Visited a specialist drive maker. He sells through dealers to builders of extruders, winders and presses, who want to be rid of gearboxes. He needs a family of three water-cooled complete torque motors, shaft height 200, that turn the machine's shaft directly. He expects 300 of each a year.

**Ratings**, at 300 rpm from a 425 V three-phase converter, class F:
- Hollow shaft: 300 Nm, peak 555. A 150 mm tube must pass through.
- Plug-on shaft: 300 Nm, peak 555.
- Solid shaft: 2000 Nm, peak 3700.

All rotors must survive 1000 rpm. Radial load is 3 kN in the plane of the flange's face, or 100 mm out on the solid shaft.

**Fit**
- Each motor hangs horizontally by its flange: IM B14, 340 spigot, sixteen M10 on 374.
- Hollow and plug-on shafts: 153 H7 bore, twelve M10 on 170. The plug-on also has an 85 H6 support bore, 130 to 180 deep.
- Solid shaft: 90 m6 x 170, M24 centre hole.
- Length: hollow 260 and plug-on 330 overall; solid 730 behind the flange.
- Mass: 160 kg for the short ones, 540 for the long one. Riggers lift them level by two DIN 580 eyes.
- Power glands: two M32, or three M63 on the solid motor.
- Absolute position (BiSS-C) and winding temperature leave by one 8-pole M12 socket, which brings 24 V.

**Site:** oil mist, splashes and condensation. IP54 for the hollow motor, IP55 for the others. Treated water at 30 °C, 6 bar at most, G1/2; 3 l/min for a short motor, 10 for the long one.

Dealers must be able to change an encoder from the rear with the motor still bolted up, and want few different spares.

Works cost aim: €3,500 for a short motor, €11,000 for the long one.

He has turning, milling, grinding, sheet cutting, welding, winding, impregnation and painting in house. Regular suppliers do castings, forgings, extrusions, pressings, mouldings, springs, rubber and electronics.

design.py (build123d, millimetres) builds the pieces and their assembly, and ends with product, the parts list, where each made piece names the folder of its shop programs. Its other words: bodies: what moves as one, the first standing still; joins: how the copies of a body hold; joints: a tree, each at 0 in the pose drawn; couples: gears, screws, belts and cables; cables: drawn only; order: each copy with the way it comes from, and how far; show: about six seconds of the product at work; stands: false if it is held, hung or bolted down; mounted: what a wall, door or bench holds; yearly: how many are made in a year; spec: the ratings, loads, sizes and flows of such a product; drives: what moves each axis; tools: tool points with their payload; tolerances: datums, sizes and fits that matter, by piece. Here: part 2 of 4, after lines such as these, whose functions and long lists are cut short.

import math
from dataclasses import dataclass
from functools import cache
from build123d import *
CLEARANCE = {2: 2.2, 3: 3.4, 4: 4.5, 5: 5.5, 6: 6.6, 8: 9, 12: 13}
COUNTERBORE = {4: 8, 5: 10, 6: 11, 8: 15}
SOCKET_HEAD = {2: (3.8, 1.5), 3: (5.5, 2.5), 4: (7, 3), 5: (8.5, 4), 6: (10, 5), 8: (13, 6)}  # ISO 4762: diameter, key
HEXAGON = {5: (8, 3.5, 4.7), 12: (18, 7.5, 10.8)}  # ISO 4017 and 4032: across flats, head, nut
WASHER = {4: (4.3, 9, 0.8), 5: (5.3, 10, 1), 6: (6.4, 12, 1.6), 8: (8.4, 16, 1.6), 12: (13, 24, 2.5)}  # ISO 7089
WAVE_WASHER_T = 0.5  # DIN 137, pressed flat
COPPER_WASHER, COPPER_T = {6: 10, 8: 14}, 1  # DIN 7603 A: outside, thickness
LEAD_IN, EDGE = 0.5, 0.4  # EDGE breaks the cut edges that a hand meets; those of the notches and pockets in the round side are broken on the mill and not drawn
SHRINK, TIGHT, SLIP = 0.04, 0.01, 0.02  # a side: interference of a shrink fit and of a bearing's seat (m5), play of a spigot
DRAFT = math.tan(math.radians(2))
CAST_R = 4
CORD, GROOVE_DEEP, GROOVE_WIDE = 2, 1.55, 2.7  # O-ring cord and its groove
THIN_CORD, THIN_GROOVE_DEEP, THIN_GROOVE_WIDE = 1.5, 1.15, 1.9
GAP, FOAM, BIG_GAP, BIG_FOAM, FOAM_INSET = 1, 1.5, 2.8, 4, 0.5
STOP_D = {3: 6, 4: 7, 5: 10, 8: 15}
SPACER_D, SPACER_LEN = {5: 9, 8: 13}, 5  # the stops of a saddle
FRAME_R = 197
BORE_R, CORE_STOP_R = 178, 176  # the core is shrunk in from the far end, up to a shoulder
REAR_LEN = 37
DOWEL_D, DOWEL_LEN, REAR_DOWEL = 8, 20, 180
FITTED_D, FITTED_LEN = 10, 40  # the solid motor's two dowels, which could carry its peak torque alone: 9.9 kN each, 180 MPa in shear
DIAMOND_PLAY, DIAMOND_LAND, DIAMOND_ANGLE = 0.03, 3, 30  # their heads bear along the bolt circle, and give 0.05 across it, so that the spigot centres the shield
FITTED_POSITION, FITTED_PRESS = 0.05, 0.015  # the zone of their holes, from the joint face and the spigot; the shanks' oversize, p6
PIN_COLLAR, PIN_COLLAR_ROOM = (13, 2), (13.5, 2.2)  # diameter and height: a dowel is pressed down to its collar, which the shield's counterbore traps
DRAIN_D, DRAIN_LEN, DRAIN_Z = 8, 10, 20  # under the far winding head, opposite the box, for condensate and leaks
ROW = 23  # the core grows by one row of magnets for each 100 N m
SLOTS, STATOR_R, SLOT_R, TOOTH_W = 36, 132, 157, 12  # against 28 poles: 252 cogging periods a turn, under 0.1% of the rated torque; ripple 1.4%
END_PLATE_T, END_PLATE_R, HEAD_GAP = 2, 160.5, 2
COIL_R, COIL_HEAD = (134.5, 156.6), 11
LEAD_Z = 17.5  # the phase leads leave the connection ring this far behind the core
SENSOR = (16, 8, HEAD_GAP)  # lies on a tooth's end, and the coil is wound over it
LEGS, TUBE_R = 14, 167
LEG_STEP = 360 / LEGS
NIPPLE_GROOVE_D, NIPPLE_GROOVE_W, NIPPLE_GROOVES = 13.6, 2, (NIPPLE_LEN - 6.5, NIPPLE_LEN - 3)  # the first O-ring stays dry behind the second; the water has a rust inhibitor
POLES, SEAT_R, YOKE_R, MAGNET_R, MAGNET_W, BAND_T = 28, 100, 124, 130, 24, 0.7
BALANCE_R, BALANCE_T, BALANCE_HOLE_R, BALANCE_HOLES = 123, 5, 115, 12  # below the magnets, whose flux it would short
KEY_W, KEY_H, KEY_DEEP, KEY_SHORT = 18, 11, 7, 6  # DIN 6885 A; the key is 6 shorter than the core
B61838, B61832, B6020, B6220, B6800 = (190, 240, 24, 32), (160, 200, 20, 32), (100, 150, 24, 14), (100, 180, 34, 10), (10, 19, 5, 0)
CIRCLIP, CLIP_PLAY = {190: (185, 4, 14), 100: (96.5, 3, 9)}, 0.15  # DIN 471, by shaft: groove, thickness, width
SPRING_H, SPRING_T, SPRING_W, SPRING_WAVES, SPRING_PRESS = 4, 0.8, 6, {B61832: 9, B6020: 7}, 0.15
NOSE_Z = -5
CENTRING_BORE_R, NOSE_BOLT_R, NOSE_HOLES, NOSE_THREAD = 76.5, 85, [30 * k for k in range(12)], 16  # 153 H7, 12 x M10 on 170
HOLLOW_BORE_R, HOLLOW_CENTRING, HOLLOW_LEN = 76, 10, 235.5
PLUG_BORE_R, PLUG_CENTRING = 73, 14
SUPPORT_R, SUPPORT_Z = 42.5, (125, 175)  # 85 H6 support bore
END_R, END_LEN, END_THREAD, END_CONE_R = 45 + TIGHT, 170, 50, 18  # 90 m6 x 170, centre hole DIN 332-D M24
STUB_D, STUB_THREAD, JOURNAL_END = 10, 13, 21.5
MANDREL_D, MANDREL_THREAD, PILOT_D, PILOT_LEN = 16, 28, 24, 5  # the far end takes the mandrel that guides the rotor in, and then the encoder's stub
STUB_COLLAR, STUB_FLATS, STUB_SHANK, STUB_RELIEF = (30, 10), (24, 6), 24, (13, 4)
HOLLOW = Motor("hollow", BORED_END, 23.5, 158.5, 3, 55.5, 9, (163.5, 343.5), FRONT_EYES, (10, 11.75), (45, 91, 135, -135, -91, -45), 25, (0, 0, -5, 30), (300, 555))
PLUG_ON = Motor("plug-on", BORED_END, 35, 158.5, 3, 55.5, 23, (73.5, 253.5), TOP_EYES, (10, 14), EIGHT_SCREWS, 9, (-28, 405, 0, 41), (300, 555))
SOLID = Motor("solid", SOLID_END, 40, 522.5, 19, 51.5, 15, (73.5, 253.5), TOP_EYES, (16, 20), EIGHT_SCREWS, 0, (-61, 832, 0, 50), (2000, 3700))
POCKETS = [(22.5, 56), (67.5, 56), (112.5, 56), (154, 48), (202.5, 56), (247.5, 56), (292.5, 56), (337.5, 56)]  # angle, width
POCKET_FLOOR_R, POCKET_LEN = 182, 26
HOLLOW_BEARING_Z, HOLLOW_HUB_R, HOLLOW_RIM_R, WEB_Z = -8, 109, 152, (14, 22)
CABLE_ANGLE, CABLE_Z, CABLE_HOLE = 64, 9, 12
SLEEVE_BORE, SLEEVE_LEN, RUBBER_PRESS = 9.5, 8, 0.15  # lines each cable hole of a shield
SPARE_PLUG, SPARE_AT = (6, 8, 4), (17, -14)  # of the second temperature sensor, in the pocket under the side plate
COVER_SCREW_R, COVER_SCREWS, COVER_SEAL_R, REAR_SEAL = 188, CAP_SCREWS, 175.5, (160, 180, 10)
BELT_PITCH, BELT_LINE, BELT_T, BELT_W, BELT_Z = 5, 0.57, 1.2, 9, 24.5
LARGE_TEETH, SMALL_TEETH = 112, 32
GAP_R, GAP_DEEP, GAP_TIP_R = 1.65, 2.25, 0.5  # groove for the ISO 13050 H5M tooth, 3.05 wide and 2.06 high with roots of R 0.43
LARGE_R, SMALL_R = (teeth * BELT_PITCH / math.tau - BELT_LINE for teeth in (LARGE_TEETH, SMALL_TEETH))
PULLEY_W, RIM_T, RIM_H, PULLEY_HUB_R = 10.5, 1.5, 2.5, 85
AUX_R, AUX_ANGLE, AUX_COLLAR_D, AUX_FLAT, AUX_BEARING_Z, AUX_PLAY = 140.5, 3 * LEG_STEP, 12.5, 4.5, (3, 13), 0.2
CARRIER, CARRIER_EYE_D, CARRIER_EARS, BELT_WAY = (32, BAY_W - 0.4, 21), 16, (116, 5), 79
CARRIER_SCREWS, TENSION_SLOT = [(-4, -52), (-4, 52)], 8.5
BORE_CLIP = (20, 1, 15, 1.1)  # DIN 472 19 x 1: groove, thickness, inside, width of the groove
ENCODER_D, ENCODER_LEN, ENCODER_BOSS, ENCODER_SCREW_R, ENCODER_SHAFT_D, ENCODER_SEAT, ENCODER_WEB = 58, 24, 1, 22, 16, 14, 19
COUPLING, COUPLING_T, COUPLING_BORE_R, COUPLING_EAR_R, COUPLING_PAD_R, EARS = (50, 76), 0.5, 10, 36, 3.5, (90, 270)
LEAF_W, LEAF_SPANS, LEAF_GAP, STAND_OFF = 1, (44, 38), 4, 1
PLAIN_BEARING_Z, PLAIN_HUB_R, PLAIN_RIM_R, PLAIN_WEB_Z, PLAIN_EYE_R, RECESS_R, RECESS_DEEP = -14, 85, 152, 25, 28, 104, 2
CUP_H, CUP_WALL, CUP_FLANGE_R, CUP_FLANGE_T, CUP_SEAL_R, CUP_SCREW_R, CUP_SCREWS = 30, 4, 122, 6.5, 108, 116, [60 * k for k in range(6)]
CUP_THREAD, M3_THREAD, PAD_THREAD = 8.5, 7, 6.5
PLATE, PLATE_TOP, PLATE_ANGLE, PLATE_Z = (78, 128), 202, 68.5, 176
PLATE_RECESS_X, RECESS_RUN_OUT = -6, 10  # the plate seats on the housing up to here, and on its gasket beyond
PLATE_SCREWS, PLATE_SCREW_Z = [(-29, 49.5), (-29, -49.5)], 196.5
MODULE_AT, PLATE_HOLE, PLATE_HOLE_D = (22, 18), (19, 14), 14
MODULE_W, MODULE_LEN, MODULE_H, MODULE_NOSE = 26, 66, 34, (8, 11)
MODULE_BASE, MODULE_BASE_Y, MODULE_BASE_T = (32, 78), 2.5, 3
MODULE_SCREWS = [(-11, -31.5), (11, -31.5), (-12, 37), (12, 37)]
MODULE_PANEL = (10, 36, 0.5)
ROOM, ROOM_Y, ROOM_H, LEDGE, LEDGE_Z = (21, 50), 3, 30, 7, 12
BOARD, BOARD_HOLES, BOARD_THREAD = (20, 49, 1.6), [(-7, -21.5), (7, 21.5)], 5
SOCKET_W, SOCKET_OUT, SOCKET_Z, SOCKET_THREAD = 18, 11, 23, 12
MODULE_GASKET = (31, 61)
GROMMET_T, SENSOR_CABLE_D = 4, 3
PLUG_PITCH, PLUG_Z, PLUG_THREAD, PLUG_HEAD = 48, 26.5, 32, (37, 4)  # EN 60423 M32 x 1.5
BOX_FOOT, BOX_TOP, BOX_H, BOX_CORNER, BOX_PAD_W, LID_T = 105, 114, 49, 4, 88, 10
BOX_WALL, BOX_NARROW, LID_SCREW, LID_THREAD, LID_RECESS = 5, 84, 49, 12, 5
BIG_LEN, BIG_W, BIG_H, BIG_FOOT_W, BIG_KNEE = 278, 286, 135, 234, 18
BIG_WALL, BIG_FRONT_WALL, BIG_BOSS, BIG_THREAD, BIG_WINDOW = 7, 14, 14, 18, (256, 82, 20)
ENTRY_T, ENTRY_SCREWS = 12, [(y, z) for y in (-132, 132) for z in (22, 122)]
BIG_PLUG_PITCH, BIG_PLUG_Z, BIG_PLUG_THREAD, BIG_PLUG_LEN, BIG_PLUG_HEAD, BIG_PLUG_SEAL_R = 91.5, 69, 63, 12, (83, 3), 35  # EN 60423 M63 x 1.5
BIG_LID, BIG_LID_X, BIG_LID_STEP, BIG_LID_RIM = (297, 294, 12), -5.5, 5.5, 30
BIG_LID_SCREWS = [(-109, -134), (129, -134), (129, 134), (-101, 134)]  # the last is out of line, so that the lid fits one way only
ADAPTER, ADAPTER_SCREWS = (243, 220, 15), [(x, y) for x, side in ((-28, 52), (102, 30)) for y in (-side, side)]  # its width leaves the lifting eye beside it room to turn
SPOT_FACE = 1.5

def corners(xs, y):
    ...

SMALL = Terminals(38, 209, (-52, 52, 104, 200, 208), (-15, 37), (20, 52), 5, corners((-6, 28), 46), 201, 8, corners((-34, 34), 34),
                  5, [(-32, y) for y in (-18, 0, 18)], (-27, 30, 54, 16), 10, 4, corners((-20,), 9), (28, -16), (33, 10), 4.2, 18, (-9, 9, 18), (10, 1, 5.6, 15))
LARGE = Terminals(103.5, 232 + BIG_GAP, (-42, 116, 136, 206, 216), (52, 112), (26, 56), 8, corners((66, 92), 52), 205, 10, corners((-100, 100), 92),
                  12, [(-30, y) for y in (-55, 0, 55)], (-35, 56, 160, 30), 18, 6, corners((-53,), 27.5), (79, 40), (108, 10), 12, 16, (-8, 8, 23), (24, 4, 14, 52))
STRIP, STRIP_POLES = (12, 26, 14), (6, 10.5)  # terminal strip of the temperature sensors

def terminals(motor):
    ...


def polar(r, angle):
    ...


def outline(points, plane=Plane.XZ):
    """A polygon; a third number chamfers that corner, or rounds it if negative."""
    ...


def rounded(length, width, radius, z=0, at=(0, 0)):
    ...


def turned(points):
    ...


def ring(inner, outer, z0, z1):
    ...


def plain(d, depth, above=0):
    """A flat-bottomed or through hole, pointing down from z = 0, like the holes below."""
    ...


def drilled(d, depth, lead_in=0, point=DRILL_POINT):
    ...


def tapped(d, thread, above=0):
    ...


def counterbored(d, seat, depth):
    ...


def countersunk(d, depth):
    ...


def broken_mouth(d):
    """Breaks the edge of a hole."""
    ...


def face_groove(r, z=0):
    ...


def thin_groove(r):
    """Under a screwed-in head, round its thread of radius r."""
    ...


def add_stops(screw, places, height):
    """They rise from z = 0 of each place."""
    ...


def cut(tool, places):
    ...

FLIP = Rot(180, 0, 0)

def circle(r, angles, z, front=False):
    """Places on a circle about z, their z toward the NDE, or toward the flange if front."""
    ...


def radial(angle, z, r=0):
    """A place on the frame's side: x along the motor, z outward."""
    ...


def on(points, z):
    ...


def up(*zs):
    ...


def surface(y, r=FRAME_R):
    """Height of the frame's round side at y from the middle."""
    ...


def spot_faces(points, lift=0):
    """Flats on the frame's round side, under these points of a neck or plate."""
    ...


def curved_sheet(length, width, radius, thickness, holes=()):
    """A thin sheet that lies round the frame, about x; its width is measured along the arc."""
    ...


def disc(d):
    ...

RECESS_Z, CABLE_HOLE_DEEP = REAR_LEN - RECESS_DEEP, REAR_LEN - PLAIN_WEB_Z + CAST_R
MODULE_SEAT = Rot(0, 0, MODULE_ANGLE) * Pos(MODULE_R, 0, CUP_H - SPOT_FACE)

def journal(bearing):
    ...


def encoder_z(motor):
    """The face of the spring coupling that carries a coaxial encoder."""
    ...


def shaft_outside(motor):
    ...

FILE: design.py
def shaft_inside(motor):
    """The bore, from the drive end."""
    if motor is HOLLOW:
        step_z = NOSE_Z + HOLLOW_CENTRING
        return [(CENTRING_BORE_R, NOSE_Z, LEAD_IN), (CENTRING_BORE_R, step_z), (HOLLOW_BORE_R, step_z + 0.3), (HOLLOW_BORE_R, NOSE_Z + HOLLOW_LEN, LEAD_IN)]
    if motor is PLUG_ON:
        step_z = NOSE_Z + PLUG_CENTRING
        return [(CENTRING_BORE_R, NOSE_Z, LEAD_IN), (CENTRING_BORE_R, step_z), (PLUG_BORE_R, step_z, LEAD_IN), (PLUG_BORE_R, SUPPORT_Z[0]), (SUPPORT_R, SUPPORT_Z[0], 1),
                (SUPPORT_R, SUPPORT_Z[1]), (0, SUPPORT_Z[1])]
    return [(END_CONE_R, -END_LEN), (0, -END_LEN + END_CONE_R / math.tan(math.radians(30)))]


def circlip_grooves(motor):
    """Bore of each circlip, and the front faces of the clip and of its groove."""
    bore = motor.end.bearing[0]
    front, rear = motor.end.z - CIRCLIP[bore][1], motor.back + PLAIN_BEARING_Z + B6020[2]
    return [(bore, front, front - CLIP_PLAY), *([] if motor is HOLLOW else [(B6020[0], rear, rear)])]


def key_place(motor):
    return radial(0, motor.core_start + motor.core / 2, SEAT_R - KEY_DEEP)


def keyway_outline(core):
    with BuildSketch() as sketch:
        SlotOverall(core - KEY_SHORT, KEY_W)
    return sketch.sketch


def shaft(motor):
    outside = shaft_outside(motor)
    end_z = outside[-1][1]
    with BuildPart() as part:
        revolve(outline([*outside, *([] if motor is HOLLOW else [(0, end_z)]), *shaft_inside(motor)[::-1]]), Axis.Z)
        for bore, _, z in circlip_grooves(motor):
            groove, thickness, _ = CIRCLIP[bore]
            add(ring(groove / 2, bore / 2 + 1, z, z + thickness + CLIP_PLAY), mode=Mode.SUBTRACT)
        extrude(key_place(motor) * keyway_outline(motor.core), KEY_H, mode=Mode.SUBTRACT)
        if motor is SOLID:
            cut(tapped(24, END_THREAD), [Pos(0, 0, -END_LEN) * FLIP])
        else:
            cut(tapped(10, NOSE_THREAD), circle(NOSE_BOLT_R, NOSE_HOLES, NOSE_Z, front=True))
            cut(broken_mouth(10), circle(NOSE_BOLT_R, NOSE_HOLES, NOSE_Z, front=True))
        if motor is not HOLLOW:
            cut(turned([(0, 0), (PILOT_D / 2 + LEAD_IN, 0), (PILOT_D / 2, -LEAD_IN), (PILOT_D / 2, -PILOT_LEN - 1), (0, -PILOT_LEN - 1)]), up(end_z))
            cut(tapped(MANDREL_D, MANDREL_THREAD), up(end_z))
    return part.part


def make_hollow_shaft():
    return shaft(HOLLOW)


def make_plug_on_shaft():
    return shaft(PLUG_ON)


def make_solid_shaft():
    return shaft(SOLID)


STUB_END = RECESS_Z + COUPLING_T + ENCODER_SEAT - JOURNAL_END


def stub_profile():
    """z = 0 is the shaft's end face."""
    (collar_d, collar_len), (relief_d, relief_len) = STUB_COLLAR, STUB_RELIEF
    pilot_r, seat_r, thread_end = (PILOT_D - SLIP) / 2, (STUB_D - SLIP) / 2, -PILOT_LEN - relief_len
    return [(MANDREL_D / 2, -STUB_SHANK, 1.5), (MANDREL_D / 2, thread_end), (relief_d / 2, thread_end), (relief_d / 2, -PILOT_LEN), (pilot_r, -PILOT_LEN, LEAD_IN), (pilot_r, 0),
            (collar_d / 2, 0), (collar_d / 2, collar_len), (seat_r, collar_len), (seat_r, STUB_END, LEAD_IN)]


def stub_hexagon():
    """For a deep socket, which reaches it through the NDE shield's eye and tightens the stub with 50 N m."""
    with BuildSketch() as sketch:
        RegularPolygon(STUB_FLATS[0] / 2, 6, major_radius=False)
    return sketch.sketch


def make_encoder_stub():
    with BuildPart() as part:
        revolve(outline([(0, -STUB_SHANK), *stub_profile(), (0, STUB_END)]), Axis.Z)
        with BuildSketch(Plane.XY.offset(STUB_COLLAR[1])):
            Circle(STUB_COLLAR[0])
            add(stub_hexagon(), mode=Mode.SUBTRACT)
        extrude(amount=-STUB_FLATS[1], mode=Mode.SUBTRACT)
        cut(tapped(4, STUB_THREAD), up(STUB_END))
    return part.part


def rotor_sheet(bore_r):
    with BuildSketch() as sketch:
        RegularPolygon(YOKE_R, POLES, major_radius=False, rotation=180 / POLES)
        Circle(bore_r, mode=Mode.SUBTRACT)
        with Locations((SEAT_R, 0)):
            Rectangle(2 * (KEY_H - KEY_DEEP + 0.4), KEY_W + 0.2, mode=Mode.SUBTRACT)
    return sketch.sketch


def make_rotor_packet():
    """One solid ring of the yoke, with a flat for each pole. The magnets' field stands still in it; eddy currents take about 0.2% of the output."""
    with BuildPart() as part:
        extrude(rotor_sheet(SEAT_R), ROW)
    return part.part


def make_balance_ring():
    with BuildPart() as part:
        revolve(outline([(SEAT_R, 0, LEAD_IN), (BALANCE_R, 0), (BALANCE_R, BALANCE_T), (SEAT_R, BALANCE_T, LEAD_IN)]), Axis.Z)
        with PolarLocations(BALANCE_HOLE_R, BALANCE_HOLES):
            Hole(6 / 2)  # M6, for balancing weights
    return part.part


def magnet(core):
    """One pole, with a flat back and a round face."""
    with BuildPart() as part:
        with BuildSketch():
            Circle(MAGNET_R)
            with Locations((YOKE_R, 0)):
                Rectangle(MAGNET_R, MAGNET_W, align=(Align.MIN, Align.CENTER), mode=Mode.INTERSECT)
        extrude(amount=core)  # a row of tiles, drawn as one bar
    return part.part


def make_short_magnet():
    return magnet(HOLLOW.core)


def make_long_magnet():
    return magnet(SOLID.core)


def make_short_band():
    return ring(MAGNET_R + SLIP, MAGNET_R + BAND_T, 0.5, HOLLOW.core - 0.5)


def make_long_band():
    return ring(MAGNET_R + SLIP, MAGNET_R + BAND_T, 0.5, SOLID.core - 0.5)


def key(core):
    with BuildPart() as part:
        extrude(keyway_outline(core), KEY_H)
    return part.part


def make_short_key():
    return key(HOLLOW.core)


def make_long_key():
    return key(SOLID.core)


# ---- Belt drive
LARGE_PULLEY_Z = HOLLOW_BEARING_Z + B61832[2]
SMALL_PULLEY_Z = BELT_Z - 0.5 - RIM_T
AUX_Z = (-COUPLING_T - ENCODER_SEAT, SMALL_PULLEY_Z + RIM_T + PULLEY_W)
AUX_SEAT_Z = (AUX_BEARING_Z[0], AUX_BEARING_Z[1] + B6800[2])
BORE_CLIP_Z = AUX_SEAT_Z[1] + AUX_PLAY
GRUB_Z, GRUB_LEN = RIM_T + PULLEY_W / 2, 10


def gap_centres(r):
    """Of the root's arc of the groove on +x, and of the tip's arc on its +y side."""
    root, tip, apart = r - GAP_DEEP + GAP_R, r - GAP_TIP_R, GAP_R + GAP_TIP_R
    x = (tip ** 2 + root ** 2 - apart ** 2) / (2 * root)
    return Vector(root, 0), Vector(x, math.sqrt(tip ** 2 - x ** 2))


def toothed(r, teeth, bore_r, z):
    root, tip = gap_centres(r)
    flank, land = root + (tip - root).normalized() * GAP_R, tip.normalized() * r
    with BuildLine() as pitch:
        ThreePointArc(flank, (r - GAP_DEEP, 0), (flank.X, -flank.Y))
        mirror(RadiusArc(flank, land, -GAP_TIP_R), Plane.XZ)
        RadiusArc(land, Vector(land.X, -land.Y).rotate(Axis.Z, 360 / teeth), -r)
    with BuildSketch(Plane.XY.offset(z)) as sketch:
        make_face([edge.rotate(Axis.Z, 360 * k / teeth) for k in range(teeth) for edge in pitch.edges()])
        Circle(bore_r, mode=Mode.SUBTRACT)
    return sketch.sketch


def large_pulley_profile(r=LARGE_R):
    rim_z = BELT_Z + BELT_W + 0.5 - LARGE_PULLEY_Z
    return [(PULLEY_HUB_R, 0, LEAD_IN), (PULLEY_HUB_R, rim_z - PULLEY_W), (r, rim_z - PULLEY_W), (r, rim_z), (LARGE_R + RIM_H, rim_z), (LARGE_R + RIM_H, rim_z + RIM_T)]


def make_large_pulley():
    """Of steel like the shaft, so that its shrink fit holds when both are hot."""
    outside, bore_r = large_pulley_profile(PULLEY_HUB_R + 1), journal(B61832) - SHRINK
    with BuildPart() as part:
        revolve(outline([(bore_r, 0, LEAD_IN), *outside, (bore_r, outside[-1][1], LEAD_IN)]), Axis.Z)
        extrude(toothed(LARGE_R, LARGE_TEETH, PULLEY_HUB_R - 1, outside[1][1]), PULLEY_W)
    return part.part


def small_pulley_profile(r=SMALL_R):
    return [(SMALL_R + RIM_H, 0), (SMALL_R + RIM_H, RIM_T), (r, RIM_T), (r, RIM_T + PULLEY_W)]


def make_small_pulley():
    with BuildPart() as part:
        revolve(outline([(STUB_D / 2, 0, 0.3), *small_pulley_profile(SMALL_R - 2 * GAP_DEEP), (STUB_D / 2, RIM_T + PULLEY_W, 0.3)]), Axis.Z)
        extrude(toothed(SMALL_R, SMALL_TEETH, STUB_D, RIM_T), PULLEY_W)
        cut(plain(4, SMALL_R), [radial(0, GRUB_Z, SMALL_R)])
    return part.part


def make_belt():
    with BuildPart() as part:
        with BuildSketch():
            for grow, mode in ((BELT_T, Mode.ADD), (0, Mode.SUBTRACT)):
                add(belt_loop(LARGE_R + grow, SMALL_R + grow), mode=mode)
        extrude(amount=BELT_W)  # its teeth are left off
    return part.part


def belt_loop(large, small):
    angle = math.degrees(math.acos((large - small) / AUX_R))
    (lx, ly), (sx, sy) = polar(large, angle), polar(small, angle)
    with BuildSketch() as sketch:
        with BuildLine():
            ThreePointArc((lx, ly), (-large, 0), (lx, -ly))
            Line((lx, -ly), (AUX_R + sx, -sy))
            ThreePointArc((AUX_R + sx, -sy), (AUX_R + small, 0), (AUX_R + sx, sy))
            Line((AUX_R + sx, sy), (lx, ly))
        make_face()
    return sketch.sketch


def aux_profile():
    r, collar = STUB_D / 2, (AUX_BEARING_Z[0] + B6800[2], AUX_BEARING_Z[1])
    seat_r, slip_r = r + TIGHT / 2, r - SLIP / 2
    return [(slip_r, AUX_Z[0], LEAD_IN), (slip_r, AUX_SEAT_Z[0]), (seat_r, AUX_SEAT_Z[0]), (seat_r, collar[0]), (AUX_COLLAR_D / 2, collar[0]), (AUX_COLLAR_D / 2, collar[1]),
            (seat_r, collar[1]), (seat_r, AUX_SEAT_Z[1]), (slip_r, AUX_SEAT_Z[1]), (slip_r, AUX_Z[1], LEAD_IN)]


def make_auxiliary_shaft():
    with BuildPart() as part:
        revolve(outline([(0, AUX_Z[0]), *aux_profile(), (0, AUX_Z[1])]), Axis.Z)
        with Locations((AUX_FLAT, 0, SMALL_PULLEY_Z + RIM_T)):
            Box(STUB_D, STUB_D, 2 * PULLEY_W, align=(Align.MIN, Align.CENTER, Align.MIN), mode=Mode.SUBTRACT)
        cut(tapped(4, STUB_THREAD), [Pos(0, 0, AUX_Z[0]) * FLIP])
    return part.part


def tension_slots(z):
    with BuildSketch(Plane.XY.offset(z)) as sketch:
        with Locations(*CARRIER_SCREWS):
            SlotOverall(TENSION_SLOT, CLEARANCE[5])
    return sketch.sketch


def make_encoder_carrier():
    """It slides between the bay's sides to tension the belt, and hangs by two ears on the belt's side of the web."""
    (length, width, height), (span, ear_t), seat_r = CARRIER, CARRIER_EARS, B6800[1] / 2
    with BuildPart() as part:
        extrude(rounded(length, width, 6, STAND_OFF), WEB_Z[1] - STAND_OFF)
        extrude(rounded(length, span, 6, WEB_Z[1]), ear_t)
        extrude(rounded(2 * length, BELT_WAY, 1, height), 2 * ear_t, mode=Mode.SUBTRACT)
        extrude(tension_slots(WEB_Z[1]), ear_t, mode=Mode.SUBTRACT)
        add_stops(3, circle(COUPLING_EAR_R, EARS, 0), STAND_OFF)
        add(turned([(0, 0), (CARRIER_EYE_D / 2, 0), (CARRIER_EYE_D / 2, AUX_SEAT_Z[0]), (seat_r, AUX_SEAT_Z[0]), (seat_r, height - LEAD_IN), (seat_r + LEAD_IN, height), (0, height)]), mode=Mode.SUBTRACT)
        add(ring(0, BORE_CLIP[0] / 2, BORE_CLIP_Z, BORE_CLIP_Z + BORE_CLIP[3]), mode=Mode.SUBTRACT)
        cut(tapped(3, M3_THREAD), circle(COUPLING_EAR_R, EARS, 0, front=True))
    return part.part


def make_bore_circlip():
    groove, thickness, inside, _ = BORE_CLIP
    with BuildPart() as part:
        with BuildSketch():
            Circle(groove / 2)
            Circle(inside / 2, mode=Mode.SUBTRACT)
            Rectangle(groove, 5, align=(Align.MIN, Align.CENTER), mode=Mode.SUBTRACT)
        extrude(amount=thickness)  # its two eyes are left off
    return part.part


def make_encoder_coupling():
    """Two crossed pairs of leaves, one on the encoder and one on the motor: stiff about the axis, and under 100 N/mm across it."""
    pads = [polar(ENCODER_SCREW_R, a) for a in (0, 180)] + [polar(COUPLING_EAR_R, a) for a in EARS]
    with BuildPart() as part:
        with BuildSketch() as sketch:
            RectangleRounded(*COUPLING, 2)
            for r, span, start in zip((ENCODER_SCREW_R, COUPLING_EAR_R), LEAF_SPANS, (0, EARS[0])):
                for side in (-1, 1):
                    with PolarLocations(r + side * (LEAF_W + LEAF_GAP) / 2, 2, start):
                        RectangleRounded(LEAF_GAP, span, 1, mode=Mode.SUBTRACT)
            with Locations(*pads):
                Circle(COUPLING_PAD_R)
            fillet([corner for corner in sketch.vertices() if any(abs(math.dist(tuple(corner)[:2], pad) - COUPLING_PAD_R) < 0.01 for pad in pads)
                    and min(abs(abs(corner.X) - ENCODER_SCREW_R), abs(abs(corner.Y) - COUPLING_EAR_R)) < LEAF_W and min(abs(corner.X), abs(corner.Y)) > 1], 1)
            Circle(COUPLING_BORE_R, mode=Mode.SUBTRACT)
            with Locations(*pads):
                Circle(CLEARANCE[3] / 2, mode=Mode.SUBTRACT)
        extrude(amount=-COUPLING_T)
    return part.part


def make_encoder_body():
    with BuildPart() as part:
        revolve(outline([(ENCODER_SHAFT_D / 2 + 0.05, ENCODER_BOSS), (ENCODER_D / 2, ENCODER_BOSS, LEAD_IN), (ENCODER_D / 2, ENCODER_BOSS + ENCODER_LEN, 1.5),
                         (ENCODER_SHAFT_D / 2 + 0.05, ENCODER_BOSS + ENCODER_LEN)]), Axis.Z)
        with PolarLocations(ENCODER_SCREW_R, 2):
            Cylinder(4, ENCODER_BOSS, align=(Align.CENTER, Align.CENTER, Align.MIN))
        cut(plain(3, 8), circle(ENCODER_SCREW_R, (0, 180), 0, front=True))
    return part.part


def make_encoder_shaft():
    top = ENCODER_BOSS + ENCODER_LEN
    return turned([(STUB_D / 2, 0, 0.3), (ENCODER_SHAFT_D / 2, 0), (ENCODER_SHAFT_D / 2, top), (COUNTERBORE[4] / 2, top), (COUNTERBORE[4] / 2, ENCODER_WEB),
                   (CLEARANCE[4] / 2, ENCODER_WEB), (CLEARANCE[4] / 2, ENCODER_SEAT), (STUB_D / 2, ENCODER_SEAT)])


# ---- Side plate and signal module
def saddle(radius):
    """The room of the frame, for cutting a seat that lies on it."""
    with BuildPart() as part:
        Cylinder(radius, 2 * BIG_LEN, rotation=(0, 90, 0))
    return part.part


def module_screws_in_plate():
    return [(MODULE_AT[0] + x, MODULE_AT[1] + y) for x, y in MODULE_SCREWS]


def make_side_plate():
    with BuildPart() as part:
        extrude(rounded(*PLATE, 2, PLATE_TOP), -20)
        chamfer(part.edges().group_by(Axis.Z)[-1], LEAD_IN)
        add(saddle(FRAME_R), mode=Mode.SUBTRACT)
        start, top = PLATE_RECESS_X - RECESS_RUN_OUT, FRAME_R + GAP
        revolve(outline([(start, 0), (PLATE[0], 0), (PLATE[0], top), (start, top, -RECESS_RUN_OUT)]), Axis.X, mode=Mode.SUBTRACT)
        cut(counterbored(4, PLATE_TOP - PLATE_SCREW_Z, 20), on(PLATE_SCREWS, PLATE_TOP))
        cut(plain(3, 20), on(module_screws_in_plate(), PLATE_TOP))
        cut(drilled(PLATE_HOLE_D, 20, 1), on([PLATE_HOLE], PLATE_TOP))
    return part.part


PLATE_GASKET = (PLATE[0] / 2 - FOAM_INSET - PLATE_RECESS_X, PLATE[1])
PLATE_GASKET_X = PLATE_RECESS_X + PLATE_GASKET[0] / 2


def plate_gasket_holes():
    return [((PLATE_HOLE[0] - PLATE_GASKET_X, PLATE_HOLE[1]), disc(PLATE_HOLE_D))]


def make_side_plate_gasket():
    return curved_sheet(*PLATE_GASKET, FRAME_R, FOAM, plate_gasket_holes())


def module_body():
    x, y, (nose_x, nose_y) = MODULE_W / 2, MODULE_LEN / 2, MODULE_NOSE
    return outline([(nose_x - x, -y, -2), (x - nose_x, -y, -2), (x, nose_y - y, -2), (x, y, -2), (-x, y, -2), (-x, nose_y - y, -2)], Plane.XY)


def module_base():
    return rounded(*MODULE_BASE, 5, at=(0, MODULE_BASE_Y))


def module_panel():
    return rounded(*MODULE_PANEL[:2], 2, MODULE_H, (0, ROOM_Y))


def module_room(ledge=0):
    return rounded(ROOM[0], ROOM[1] - 2 * ledge, 4.5 if ledge else 3.5, at=(0, ROOM_Y))


def board_screws():
    return [(-x, ROOM_Y + y) for x, y in BOARD_HOLES]


SOCKET_PLACE = Pos(0, MODULE_LEN / 2, SOCKET_Z) * Rot(-90, 0, 0)


def make_module_housing():
    with BuildPart() as part:
        extrude(module_body(), MODULE_H)
        chamfer(part.edges().group_by(Axis.Z)[-1], 1)
        extrude(module_base(), MODULE_BASE_T)
        add_stops(3, on(MODULE_SCREWS, -GAP), GAP)
        extrude(module_panel(), -MODULE_PANEL[2], mode=Mode.SUBTRACT)
        extrude(module_room(), LEDGE_Z, mode=Mode.SUBTRACT)
        extrude(module_room(LEDGE), ROOM_H, mode=Mode.SUBTRACT)
        cut(plain(CLEARANCE[3], MODULE_BASE_T + GAP), on(MODULE_SCREWS, MODULE_BASE_T))
        cut(tapped(2, BOARD_THREAD), [at * FLIP for at in on(board_screws(), LEDGE_Z)])
        cut(plain(SOCKET_THREAD, 16), [SOCKET_PLACE])
    return part.part


def make_module_gasket():
    with BuildPart() as part:
        extrude(rounded(*MODULE_GASKET, 5, at=(0, ROOM_Y)), FOAM)
        extrude(module_room(), FOAM, mode=Mode.SUBTRACT)
    return part.part


BOARD_CORNER, PLUG_Y = 3, {"host": 2, "encoder": -11.5, "sensor": -4}  # the connectors along the board; the host's is on its back, in the socket's room


def make_interface_board():
    with BuildPart() as part:
        extrude(rounded(*BOARD[:2], BOARD_CORNER), BOARD[2])
        cut(plain(CLEARANCE[2], BOARD[2]), on(BOARD_HOLES, BOARD[2]))
    return part.part


def make_signal_socket():
    with BuildPart() as part:
        extrude(rounded(SOCKET_W, SOCKET_W, 2.5), SOCKET_OUT)
        chamfer(part.edges().group_by(Axis.Z)[-1], 0.8)
        Cylinder(SOCKET_THREAD / 2, 10, align=(Align.CENTER, Align.CENTER, Align.MAX))
        add(thin_groove(SOCKET_THREAD / 2), mode=Mode.SUBTRACT)
        add(ring(4.1, 6, 3, SOCKET_OUT), mode=Mode.SUBTRACT)  # IEC 61076-2-101: M12 mouth with eight contacts
        cut(plain(0.9, 6), circle(2.75, [360 * k / 7 for k in range(7)], SOCKET_OUT) + up(SOCKET_OUT))
    return part.part


def make_cable_sleeve():
    return ring(SLEEVE_BORE / 2, CABLE_HOLE / 2 + RUBBER_PRESS, -SLEEVE_LEN, 0)


def make_spare_plug():
    with BuildPart() as part:
        Box(*SPARE_PLUG, align=(Align.CENTER, Align.CENTER, Align.MIN))
    return part.part


# ---- Terminal boxes
def window(box, grow=0):
    return rounded(box.window[0] + 2 * grow, box.window[1] + 2 * grow, 7 + grow, at=(box.window_x, 0))


def neck_top(box, z=0, inset=0):
    x0, x1, width = box.plate[:3]
    return rounded(x1 - x0 - 2 * inset, width - 2 * inset, 4, z, ((x0 + x1) / 2, 0))


def neck_taps(box):
    return box.floor_screws if box is SMALL else ADAPTER_SCREWS


def neck(box):
    width, under, top = box.plate[2:]
    with BuildPart() as part:
        extrude(neck_top(box, under), top - under)
        with Locations((box.foot[0], 0, under)):
            Box(box.foot[1] - box.foot[0], width, 30, align=(Align.MIN, Align.CENTER, Align.MAX))
        add_stops(box.screw, on([*neck_taps(box), box.earth], top), GAP)
        add(saddle(FRAME_R + GAP), mode=Mode.SUBTRACT)
        extrude(window(box), top, mode=Mode.SUBTRACT)
        cut(plain(COUNTERBORE[box.screw], 20), spot_faces([*box.neck_screws, box.earth], SPACER_LEN))
        cut(counterbored(box.screw, top - box.neck_screw_z, 40), on(box.neck_screws, top))
        cut(plain(box.screw, 40), on(neck_taps(box), top + GAP))
        cut(plain(CLEARANCE[box.screw], 40), on([box.earth], top + GAP))
    return part.part


def make_small_neck():
    return neck(SMALL)


def make_large_neck():
    return neck(LARGE)


def neck_gasket_holes(box):
    middle = sum(box.foot) / 2
    return [((box.window_x - middle, 0), rounded(*box.window, 7)), *[((x - middle, y), disc(SPACER_D[box.screw] + 0.5)) for x, y in [*box.neck_screws, box.earth]]]


def neck_gasket_size(box):
    return box.foot[1] - box.foot[0] - 2 * FOAM_INSET, box.plate[2]


def neck_gasket(box):
    return curved_sheet(*neck_gasket_size(box), FRAME_R, FOAM, neck_gasket_holes(box))


def make_small_neck_gasket():
    return neck_gasket(SMALL)


def make_large_neck_gasket():
    return neck_gasket(LARGE)


def lead_exits(motor):
    box = terminals(motor)
    return [(box.z - motor.gap + LEAD_Z, k * box.lead_pitch) for k in (-1, 0, 1)]


def sensor_lanes(box):
    """Where the two sensors' cables come up, and where one goes down again."""
    return [(box.window_x + box.window[0] / 2 - 5, y) for y in box.lanes]


def lead_grommet(motor):
    """Fills the neck's window, grips the leads and keeps them off its edges."""
    box = terminals(motor)
    with BuildPart() as part:
        extrude(window(box, RUBBER_PRESS), GROMMET_T)
        cut(plain(box.lead_d, GROMMET_T), on(lead_exits(motor), GROMMET_T))
        cut(plain(SENSOR_CABLE_D, GROMMET_T), on(sensor_lanes(box), GROMMET_T))
    return part.part


def make_small_lead_grommet():
    return lead_grommet(PLUG_ON)


def make_large_lead_grommet():
    return lead_grommet(SOLID)


def flat_gasket(shape, thickness, opening, screw, stops, notched=False):
    """It has a hole for each stop or, if they stand at its edge, notched corners."""
    r, middle, reach = STOP_D[screw] / 2 + 0.25, shape.bounding_box().center(), 40
    with BuildPart() as part:
        extrude(shape, thickness, (0, 0, 1))
        extrude(opening, thickness, mode=Mode.SUBTRACT)
        for x, y in stops:
            corner = (x + math.copysign(reach, x - middle.X), y + math.copysign(reach, y - middle.Y))
            extrude(rounded(2 * (reach + r), 2 * (reach + r), r, at=corner) if notched else Pos(x, y) * disc(2 * r), thickness, mode=Mode.SUBTRACT)
    return part.part


def make_small_box_gasket():
    return flat_gasket(neck_top(SMALL, inset=FOAM_INSET), FOAM, window(SMALL), SMALL.screw, [*SMALL.floor_screws, SMALL.earth])


def make_adapter_gasket():
    return flat_gasket(neck_top(LARGE, inset=FOAM_INSET), FOAM, window(LARGE), LARGE.screw, [*ADAPTER_SCREWS, LARGE.earth])


def make_large_box_gasket():
    return flat_gasket(rounded(ADAPTER[0] - 2 * FOAM_INSET, ADAPTER[1] - 2 * FOAM_INSET, 4), BIG_FOAM, window(LARGE), LARGE.screw, [*LARGE.floor_screws, LARGE.earth])


def floor_holes(box):
    """The window, and the holes for the box's own screws, the earth screw, the terminal board and the strip."""
    extrude(window(box), box.floor + 1, mode=Mode.SUBTRACT)
    cut(plain(spot_d(box), SPOT_FACE, CAST_R), on([*box.floor_screws, box.earth], box.floor))
    cut(plain(CLEARANCE[box.screw], box.floor + BIG_GAP), on([*box.floor_screws, box.earth], box.floor))
    for d, places in floor_taps(box):
        cut(plain(d, box.floor), on(places, box.floor))

def spot_d(box):
    return WASHER[box.screw][1] + 1


def floor_taps(box):
    return [(box.board_screw, box.board_screws), (3, [box.strip])]


def small_room(top=BOX_H):
    """A cross-shaped room: the corners stay solid for the lid's screws."""
    slope = (BOX_TOP - BOX_FOOT) / 2 / BOX_H
    with BuildPart() as arm:
        for z in (SMALL.floor, top):
            add(rounded(BOX_TOP - 2 * BOX_WALL - 2 * slope * (BOX_H - z), BOX_NARROW - 2 * DRAFT * (BOX_H - z), CAST_R, z))
        loft(ruled=True)
        fillet(arm.edges().group_by(Axis.Z)[0], 3)
    with BuildPart() as part:
        with PolarLocations(0, 2, angular_range=180):
            add(arm.part)
    return part.part


def small_plugs():
    return [Pos(x, -BOX_TOP / 2, PLUG_Z) * Rot(90, 0, 0) for x in (-PLUG_PITCH / 2, PLUG_PITCH / 2)]


LID_SCREWS = corners((-LID_SCREW, LID_SCREW), LID_SCREW)


def make_small_box():
    with BuildPart() as part:
        loft([rounded(BOX_FOOT, BOX_FOOT, BOX_CORNER), rounded(BOX_TOP, BOX_TOP, BOX_CORNER, BOX_H)], ruled=True)
        with Locations((0, -BOX_TOP / 2, 0)):
            Box(BOX_PAD_W, 10, BOX_H, align=(Align.CENTER, Align.MIN, Align.MIN))
        add(small_room(), mode=Mode.SUBTRACT)
        cut(plain(PLUG_THREAD, 13), small_plugs())
        cut(tapped(4, LID_THREAD), on(LID_SCREWS, BOX_H))
        floor_holes(SMALL)
    return part.part


def small_opening():
    with BuildSketch() as sketch:
        for turn in (0, 90):
            RectangleRounded(BOX_TOP - 2 * BOX_WALL, BOX_NARROW, CAST_R, rotation=turn)
    return sketch.sketch


def make_small_lid_gasket():
    return flat_gasket(rounded(BOX_TOP - 2 * FOAM_INSET, BOX_TOP - 2 * FOAM_INSET, BOX_CORNER), FOAM, small_opening(), 4, LID_SCREWS, notched=True)


def small_lid_recess():
    return rounded(BOX_NARROW, BOX_NARROW, 10)


def make_small_lid():
    with BuildPart() as part:
        extrude(rounded(BOX_TOP, BOX_TOP, BOX_CORNER), LID_T)
        chamfer(part.edges().group_by(Axis.Z)[-1], 1)
        extrude(small_lid_recess(), LID_RECESS, mode=Mode.SUBTRACT)
        add_stops(4, on(LID_SCREWS, -GAP), GAP)
        cut(counterbored(4, LID_T / 2, LID_T + GAP), on(LID_SCREWS, LID_T))
    return part.part


BIG_DRAFT = math.tan(math.radians(1))


def big_levels():
    """Height, half width and the back wall's x at the floor, the knee and the rim of the large box."""
    def lean(z):
        return BIG_DRAFT * (BIG_H - z)
    return [(0, BIG_FOOT_W / 2, BIG_LEN / 2 - lean(0)), (BIG_KNEE, BIG_W / 2 - lean(BIG_KNEE), BIG_LEN / 2 - lean(BIG_KNEE)), (BIG_H, BIG_W / 2, BIG_LEN / 2)]


def big_outside(front=-BIG_LEN / 2):
    with BuildPart() as part:
        loft([outline([(front, -y), (x, -y, -3), (x, y, -3), (front, y)], Plane.XY.offset(z)) for z, y, x in big_levels()], ruled=True)
    return part.part


def big_room(top=BIG_H):
    def level(z, inset=0):
        lean = DRAFT * (BIG_H - z)
        x0, x1 = BIG_FRONT_WALL - BIG_LEN / 2 + lean, BIG_LEN / 2 - BIG_WALL - lean
        return rounded(x1 - x0, BIG_W - 2 * (BIG_WALL + lean + inset), 6, z, ((x0 + x1) / 2, 0))
    with BuildPart() as part:
        loft([level(LARGE.floor, BIG_KNEE), level(BIG_KNEE + BIG_WALL), level(top)], ruled=True)
        fillet(part.edges().group_by(Axis.Z)[0], 3)
        for x, y in BIG_LID_SCREWS:  # the corners stay solid for the screws
            middle = (x + math.copysign(BIG_LID_RIM, x), y + math.copysign(BIG_LID_RIM, y))
            sides = [(z, 2 * (BIG_LID_RIM + BIG_BOSS + DRAFT * (BIG_H - z))) for z in (0, top)]
            loft([rounded(side, side, BIG_BOSS, z, middle) for z, side in sides], ruled=True, mode=Mode.SUBTRACT)
    return part.part


ENTRY = Location(Plane((-BIG_LEN / 2, 0, 0), x_dir=(0, -1, 0), z_dir=(-1, 0, 0)))  # the large box's front face


def entry_window():
    return rounded(*BIG_WINDOW, at=(0, BIG_PLUG_Z))


def entry_outline(inset=0):
    side = [(y - inset, z) for z, y, _ in big_levels()]
    return outline([*side, *[(-y, z) for y, z in side[::-1]]], Plane.XY)


def make_large_box():
    with BuildPart() as part:
        add(big_outside())
        add(big_room(), mode=Mode.SUBTRACT)
        extrude(ENTRY * entry_window(), -BIG_FRONT_WALL - 5, mode=Mode.SUBTRACT)
        cut(tapped(8, BIG_THREAD), on(BIG_LID_SCREWS, BIG_H))
        add_stops(8, [ENTRY * at for at in on(ENTRY_SCREWS, 0)] + on([*LARGE.floor_screws, LARGE.earth], -BIG_GAP), BIG_GAP)
        cut(tapped(8, BIG_THREAD), [ENTRY * at for at in on(ENTRY_SCREWS, BIG_GAP)])
        floor_holes(LARGE)
    return part.part


def make_entry_gasket():
    return flat_gasket(entry_outline(FOAM_INSET), BIG_FOAM, entry_window(), 8, ENTRY_SCREWS, notched=True)


BIG_PLUGS, BIG_PLUG_HOLE = [(k * BIG_PLUG_PITCH, BIG_PLUG_Z) for k in (-1, 0, 1)], BIG_PLUG_THREAD + 0.5


LOCK_NUT, GLAND_WALL = (70, 7), 3  # across flats, height; a gland's shortest thread, 10 long, goes right through its nut


def nut_pockets():
    """Each holds a lock nut by its flats while the gland is turned from outside."""
    return [rounded(LOCK_NUT[0] + 0.6, BIG_WINDOW[1], 20, at=at) for at in BIG_PLUGS]


def make_entry_plate():
    with BuildPart() as part:
        extrude(entry_outline(), ENTRY_T, (0, 0, 1))
        cut(plain(BIG_PLUG_HOLE, ENTRY_T), on(BIG_PLUGS, ENTRY_T))
        for pocket in nut_pockets():
            extrude(pocket, ENTRY_T - GLAND_WALL, mode=Mode.SUBTRACT)
        cut(plain(CLEARANCE[8], ENTRY_T), on(ENTRY_SCREWS, ENTRY_T))
    return part.part


def big_opening():
    return rounded(BIG_LID[0] - 2 * BIG_LID_RIM, BIG_LID[1] - 2 * BIG_LID_RIM, 12, at=(BIG_LID_X, 0))


def make_large_lid_gasket():
    reach = ENTRY_T + BIG_GAP
    return flat_gasket(rounded(BIG_LEN + reach - 2 * FOAM_INSET, BIG_W - 2 * FOAM_INSET, 3, at=(-reach / 2, 0)), FOAM, big_opening(), 8, BIG_LID_SCREWS, notched=True)


def big_lid_edge(inset=0, z=0):
    return rounded(BIG_LID[0] - 2 * inset, BIG_LID[1] - 2 * inset, 4 - inset, z, (BIG_LID_X, 0))


def make_large_lid():
    height = BIG_LID[2]
    with BuildPart() as part:
        extrude(big_lid_edge(z=BIG_LID_STEP), height - BIG_LID_STEP)
        chamfer(part.edges().group_by(Axis.Z)[-1], 1)
        chamfer(part.edges().group_by(Axis.Z)[0], EDGE)
        extrude(big_lid_edge(1), BIG_LID_STEP)
        chamfer(part.edges().group_by(Axis.Z)[0], EDGE)
        extrude(big_opening(), BIG_LID_STEP, mode=Mode.SUBTRACT)
        add_stops(8, on(BIG_LID_SCREWS, -GAP), GAP)
        cut(plain(CLEARANCE[8], height + GAP), on(BIG_LID_SCREWS, height))
    return part.part


def make_adapter_plate():
    with BuildPart() as part:
        extrude(rounded(*ADAPTER[:2], 4), ADAPTER[2])
        extrude(window(LARGE), ADAPTER[2], mode=Mode.SUBTRACT)
        cut(countersunk(8, ADAPTER[2]), on(ADAPTER_SCREWS, ADAPTER[2]))
        cut(plain(8, ADAPTER[2]), on(LARGE.floor_screws, ADAPTER[2]))
        cut(plain(CLEARANCE[8], ADAPTER[2]), on([LARGE.earth], ADAPTER[2]))
    return part.part


def stud_recess(box):
    """A slot that holds a stud's hexagon head against turning, and keeps it clear of the floor."""
    flats = HEXAGON[box.stud][0] + 0.2
    with BuildSketch() as sketch:
        SlotOverall(1.5 * flats, flats)
    return sketch.sketch


def board_recess(box):
    """Diameter and depth of the recess for a fixing screw's head and washer."""
    _, outside, thickness = WASHER[box.board_screw]
    return outside + 1, box.board_screw + 2 + thickness


def terminal_board(box):
    x, length, width, height = box.board
    with BuildPart() as part:
        extrude(rounded(length, width, 3, at=(x, 0)), height)
        for at in on(box.studs, 0):
            extrude(at * stud_recess(box), box.stud_recess, mode=Mode.SUBTRACT)
        cut(plain(box.stud + 0.2, height), on(box.studs, height))
        cut(plain(CLEARANCE[box.board_screw], height), on(box.board_screws, height))
        cut(plain(*board_recess(box)), on(box.board_screws, height))
    return part.part


def make_small_terminal_board():
    return terminal_board(SMALL)


def make_large_terminal_board():
    return terminal_board(LARGE)


# ---- Bought parts
def cable_lug(box):
    width, thickness, barrel, length = box.lug
    with BuildPart() as part:
        with BuildSketch():
            Circle(width / 2)
            Rectangle(0.7 * length, 0.6 * barrel, align=(Align.MIN, Align.CENTER))
            Circle(CLEARANCE[box.stud] / 2, mode=Mode.SUBTRACT)
        extrude(amount=thickness)
        with BuildSketch(Plane.YZ.offset(length)):
            with Locations((0, barrel / 2 - thickness / 2)):
                Circle(barrel / 2)
        extrude(amount=-length / 2)
    return part.part


def make_small_cable_lug():
    return cable_lug(SMALL)


def make_large_cable_lug():
    return cable_lug(LARGE)


def make_terminal_strip():
    with BuildPart() as part:
        Box(*STRIP, align=(Align.CENTER, Align.CENTER, Align.MIN))
        cut(plain(CLEARANCE[3], STRIP[2]), [Pos(0, 0, STRIP[2])])
        cut(plain(3, 4), on([(0, side * y) for side in (-1, 1) for y in STRIP_POLES], STRIP[2]))
    return part.part


def make_small_plug():
    d, height = PLUG_HEAD
    with BuildPart() as part:
        revolve(outline([(0, height), (d / 2, height, -3), (d / 2, 0), (PLUG_THREAD / 2, 0), (PLUG_THREAD / 2, -9, 1), (13, -9), (13, -1), (0, -1)]), Axis.Z)
        add(thin_groove(PLUG_THREAD / 2), mode=Mode.SUBTRACT)
        with Locations((0, 0, height)):
            Box(20, 2, 5, mode=Mode.SUBTRACT)
            Box(2, 8, 5, mode=Mode.SUBTRACT)
    return part.part


def make_large_plug():
    (d, height), length = BIG_PLUG_HEAD, BIG_PLUG_LEN
    with BuildPart() as part:
        revolve(outline([(0, height), (d / 2, height, 0.8), (d / 2, 0), (BIG_PLUG_THREAD / 2, 0), (BIG_PLUG_THREAD / 2, -length, 1), (28, -length), (28, -3), (0, -3)]), Axis.Z)
        add(face_groove(BIG_PLUG_SEAL_R), mode=Mode.SUBTRACT)
        with Locations((0, 0, height)):
            Box(34, 3, 6, mode=Mode.SUBTRACT)
    return part.part


def hexagon(flats, height, bore=0):
    with BuildPart() as part:
        with BuildSketch():
            RegularPolygon(flats / 2, 6, major_radius=False)
        extrude(amount=height)
        revolve(outline([(bore / 2, 0), (flats / 2, 0), (flats * 0.6, flats * 0.06), (flats * 0.6, height - flats * 0.06), (flats / 2, height), (bore / 2, height)]), Axis.Z, mode=Mode.INTERSECT)
    return part.part


def make_lock_nut():
    with BuildPart() as part:
        with BuildSketch():
            RegularPolygon(LOCK_NUT[0] / 2, 6, major_radius=False, rotation=30)
            Circle(BIG_PLUG_THREAD / 2, mode=Mode.SUBTRACT)
        extrude(amount=LOCK_NUT[1])
    return part.part


def shank(d, length):
    return turned([(0, 0), (d / 2, 0), (d / 2, -length, min(0.12 * d, 0.6)), (0, -length)])


def hex_socket(key_size, top, depth):
    with BuildSketch(Plane.XY.offset(top)) as sketch:
        RegularPolygon(key_size / 2, 6, major_radius=False)
    extrude(sketch.sketch, -depth, mode=Mode.SUBTRACT)


@cache
def cap_screw(d, length):
    head, key_size = SOCKET_HEAD[d]
    with BuildPart() as part:
        revolve(outline([(0, 0), (head / 2, 0), (head / 2, d, d / 10), (0, d)]), Axis.Z)
        add(shank(d, length))
        hex_socket(key_size, d, 0.55 * d)
    return part.part


def countersunk_screw(d, length):
    with BuildPart() as part:
        revolve(outline([(0, 0), (1.12 * d, 0), (d / 2, -0.62 * d), (d / 2, -length, 0.5), (0, -length)]), Axis.Z)
        hex_socket(0.6 * d, 0, 0.44 * d)
    return part.part


def set_screw(d, length):
    with BuildPart() as part:
        add(shank(d, length))
        hex_socket(d / 2, 0, 0.7 * d)
    return part.part


def bolt(d, length):
    with BuildPart() as part:
        add(hexagon(*HEXAGON[d][:2]))
        add(shank(d, length))
    return part.part


def nut(d):
    return hexagon(HEXAGON[d][0], HEXAGON[d][2], d)


def washer(d):
    bore, outside, thickness = WASHER[d]
    return ring(bore / 2, outside / 2, 0, thickness)


def wave_washer(d):
    return ring(WASHER[d][0] / 2, WASHER[d][1] / 2, 0, WAVE_WASHER_T)


def copper_washer(d):
    return ring(d / 2 + 0.1, COPPER_WASHER[d] / 2, 0, COPPER_T)


def spacer(d):
    return ring(WASHER[d][0] / 2, SPACER_D[d] / 2, 0, SPACER_LEN)


def make_spring_pin():
    with BuildPart() as part:
        revolve(outline([(DOWEL_D / 2 - 1.5, 0), (DOWEL_D / 2, 0, 0.8), (DOWEL_D / 2, DOWEL_LEN, 0.8), (DOWEL_D / 2 - 1.5, DOWEL_LEN)]), Axis.Z)
        Box(DOWEL_D, 0.8, DOWEL_LEN, align=(Align.MIN, Align.CENTER, Align.MIN), mode=Mode.SUBTRACT)
    return part.part


def make_dowel_pin():
    """The diamond head, from z = 0, slips into the shield; the round shank is pressed into the housing up to the collar, with the head's lands along the bolt circle."""
    head_r, shank_r, middle = (FITTED_D - DIAMOND_PLAY) / 2, (FITTED_D + FITTED_PRESS) / 2, FITTED_LEN / 2
    collar_r, head_len = PIN_COLLAR[0] / 2, middle - PIN_COLLAR[1]
    land_x, land_y = DIAMOND_LAND / 2, surface(DIAMOND_LAND / 2, head_r)
    slope = math.tan(math.radians(DIAMOND_ANGLE))
    ridge_x, beyond = land_x + land_y * slope, land_x - (FITTED_D - land_y) * slope
    with BuildPart() as part:
        revolve(outline([(0, 0), (head_r, 0, 1), (head_r, head_len), (collar_r, head_len), (collar_r, middle), (shank_r, middle), (shank_r, FITTED_LEN, 1), (0, FITTED_LEN)]), Axis.Z)
        with BuildSketch():
            with PolarLocations(0, 2):
                add(outline([(ridge_x, 0), (beyond, -FITTED_D), (FITTED_D, -FITTED_D), (FITTED_D, FITTED_D), (beyond, FITTED_D)], Plane.XY))
        extrude(amount=head_len, mode=Mode.SUBTRACT)
    return part.part


def make_drain_plug():
    with BuildPart() as part:
        add(shank(DRAIN_D, DRAIN_LEN))
        hex_socket(DRAIN_D / 2, 0, DRAIN_LEN / 2)  # its floor is the porous element
    return part.part


def o_ring(bore, cord=CORD):
    with BuildPart() as part:
        Torus((bore + cord) / 2, cord / 2)
    return part.part


O_RINGS = {"Shield O-ring": (2 * BORE_R - LEAD_IN, CORD), "Nipple O-ring": (NIPPLE_GROOVE_D - 0.3, THIN_CORD),
           "Belt cover O-ring": (2 * COVER_SEAL_R - CORD, CORD), "Encoder cover O-ring": (2 * CUP_SEAL_R - CORD, CORD),
           "Small plug O-ring": (PLUG_THREAD, THIN_CORD), "Large plug O-ring": (2 * BIG_PLUG_SEAL_R - CORD, CORD), "Socket O-ring": (SOCKET_THREAD, THIN_CORD)}


def shaft_seal(bore, outside, width):
    """DIN 3760: the closed face is at z = 0, the lip presses on the shaft."""
    r, big = bore / 2, outside / 2
    return turned([(r + 0.6, 0), (big, 0, -2.5), (big, width, LEAD_IN), (big - 1.5, width), (big - 1.5, 2.5), (r + 2.4, 2.5), (r + 2.4, width - 1), (r + 1, width - 1),
                   (r - 0.2, width - 2.5), (r + 0.6, width - 4.5)])


def circlip(bore):
    groove, thickness, width = CIRCLIP[bore]
    with BuildPart() as part:
        with BuildSketch():
            with Locations((-width / 3, 0)):
                Circle(groove / 2 + 2 * width / 3)
            with Locations((groove / 2 + width / 2, 0)):
                RectangleRounded(width, 2.6 * width, 2)
            Circle(groove / 2, mode=Mode.SUBTRACT)
            with Locations((groove / 2, 0)):
                Rectangle(3 * width, width / 2, mode=Mode.SUBTRACT)
            with Locations(*corners((groove / 2 + width / 2,), 0.8 * width)):
                Circle(1.75, mode=Mode.SUBTRACT)
        extrude(amount=thickness)
    return part.part


def wave_spring(bearing):  # its free height is 6.5; it is drawn as fitted, a little higher than its gap
    outer, rise, waves, count = bearing[1] / 2 - 0.5, SPRING_H + 2 * SPRING_PRESS - SPRING_T, SPRING_WAVES[bearing], 6
    with BuildPart() as half_wave:
        for k in range(count + 1):
            with BuildSketch(Plane.XZ.rotated((0, 0, 180 / waves * k / count))):
                with Locations((outer, -SPRING_PRESS + rise * (1 - math.cos(math.pi * k / count)) / 2)):
                    Rectangle(SPRING_W, SPRING_T, align=(Align.MAX, Align.MIN))
        loft(ruled=True)
        mirror(about=Plane.XZ)
    with BuildPart() as part:
        with PolarLocations(0, waves):
            add(half_wave.part)
    return part.part


def bearing_ring(bearing, inner):
    """The inner ring with the balls, or the outer ring with its two shields."""
    bore, outside, width, balls = bearing
    r, big = bore / 2, outside / 2
    depth, pitch_r, edge = big - r, (r + big) / 2, min(1, width / 16)
    land, ball_r = 0.32 * depth, 0.28 * depth
    with BuildPart() as part:
        if inner:
            revolve(outline([(r, 0, edge), (r + land, 0), (r + land, width), (r, width, edge)]), Axis.Z)
            if balls:
                with Locations((0, 0, width / 2)), PolarLocations(pitch_r, balls):
                    Sphere(ball_r)
        else:
            revolve(outline([(big - land, 0), (big, 0, edge), (big, width, edge), (big - land, width), (big - land, width - 0.3), (r + land + 0.1, width - 0.3),
                             (r + land + 0.1, 0.3), (big - land, 0.3)]), Axis.Z)
            if balls:
                add(ring(r, big - land, 1.3, width - 1.3), mode=Mode.SUBTRACT)
                with Locations((0, 0, width / 2)):
                    Torus(pitch_r, ball_r + 0.15, mode=Mode.SUBTRACT)
    return part.part


# ---- Where everything sits in a motor
def aux_place():
    return Rot(0, 0, AUX_ANGLE) * Pos(AUX_R, 0, HOLLOW.back)


def encoder_place(motor):
    return aux_place() * Pos(0, 0, -COUPLING_T) * FLIP if motor is HOLLOW else Pos(0, 0, encoder_z(motor))


def plate_place():
    return radial(PLATE_ANGLE, PLATE_Z)


def module_place(motor):
    seat = plate_place() * Pos(*MODULE_AT, PLATE_TOP) if motor is HOLLOW else Pos(0, 0, motor.back + REAR_LEN) * MODULE_SEAT
    return seat * Pos(0, 0, GAP)


def board_place(motor):
    return module_place(motor) * Pos(0, ROOM_Y, LEDGE_Z) * Rot(0, 180, 0)


def neck_place(motor):
    return radial(0, motor.back - terminals(motor).z)


def box_place(motor):
    return neck_place(motor) * Pos(0, 0, terminals(motor).base)


def spare_plug_place():
    """On the drafted floor of the pocket under the side plate."""
    z, y = SPARE_AT
    return radial(POCKETS[1][0], HOLLOW.back + z, POCKET_FLOOR_R + DRAFT * z) * Rot(0, -math.degrees(math.atan(DRAFT)), 0) * Pos(0, y, 0)


def lug_places(motor):
    """Each lug points at the place where its lead comes up."""
    box = terminals(motor)
    z = box.floor + box.board[3] + WASHER[box.stud][2] + HEXAGON[box.stud][2]
    return [box_place(motor) * Pos(x, y, z) * Rot(0, 0, math.degrees(math.atan2(v - y, u - x))) for (x, y), (u, v) in zip(box.studs, lead_exits(motor))]


def sensor_angles(motor):
    """The teeth whose coils hold the sensors; they belong to two phases."""
    return [360 / SLOTS * tooth for tooth in ((6, 7) if motor is HOLLOW else (-1, 1))]


def sensor_places(motor):
    return circle(COIL_R[1] - SENSOR[0] / 2, sensor_angles(motor), motor.core_end + END_PLATE_T)


def tube_places(first, count, z):
    """U-tubes between neighbouring legs, every second span from the first."""
    r = TUBE_R * math.cos(math.radians(LEG_STEP / 2))
    return [at * Rot(0, 0, 90) for at in circle(r, [(first + 2 * k) * LEG_STEP for k in range(count)], z)]


def within(place, places):
    return [place * at for at in places]
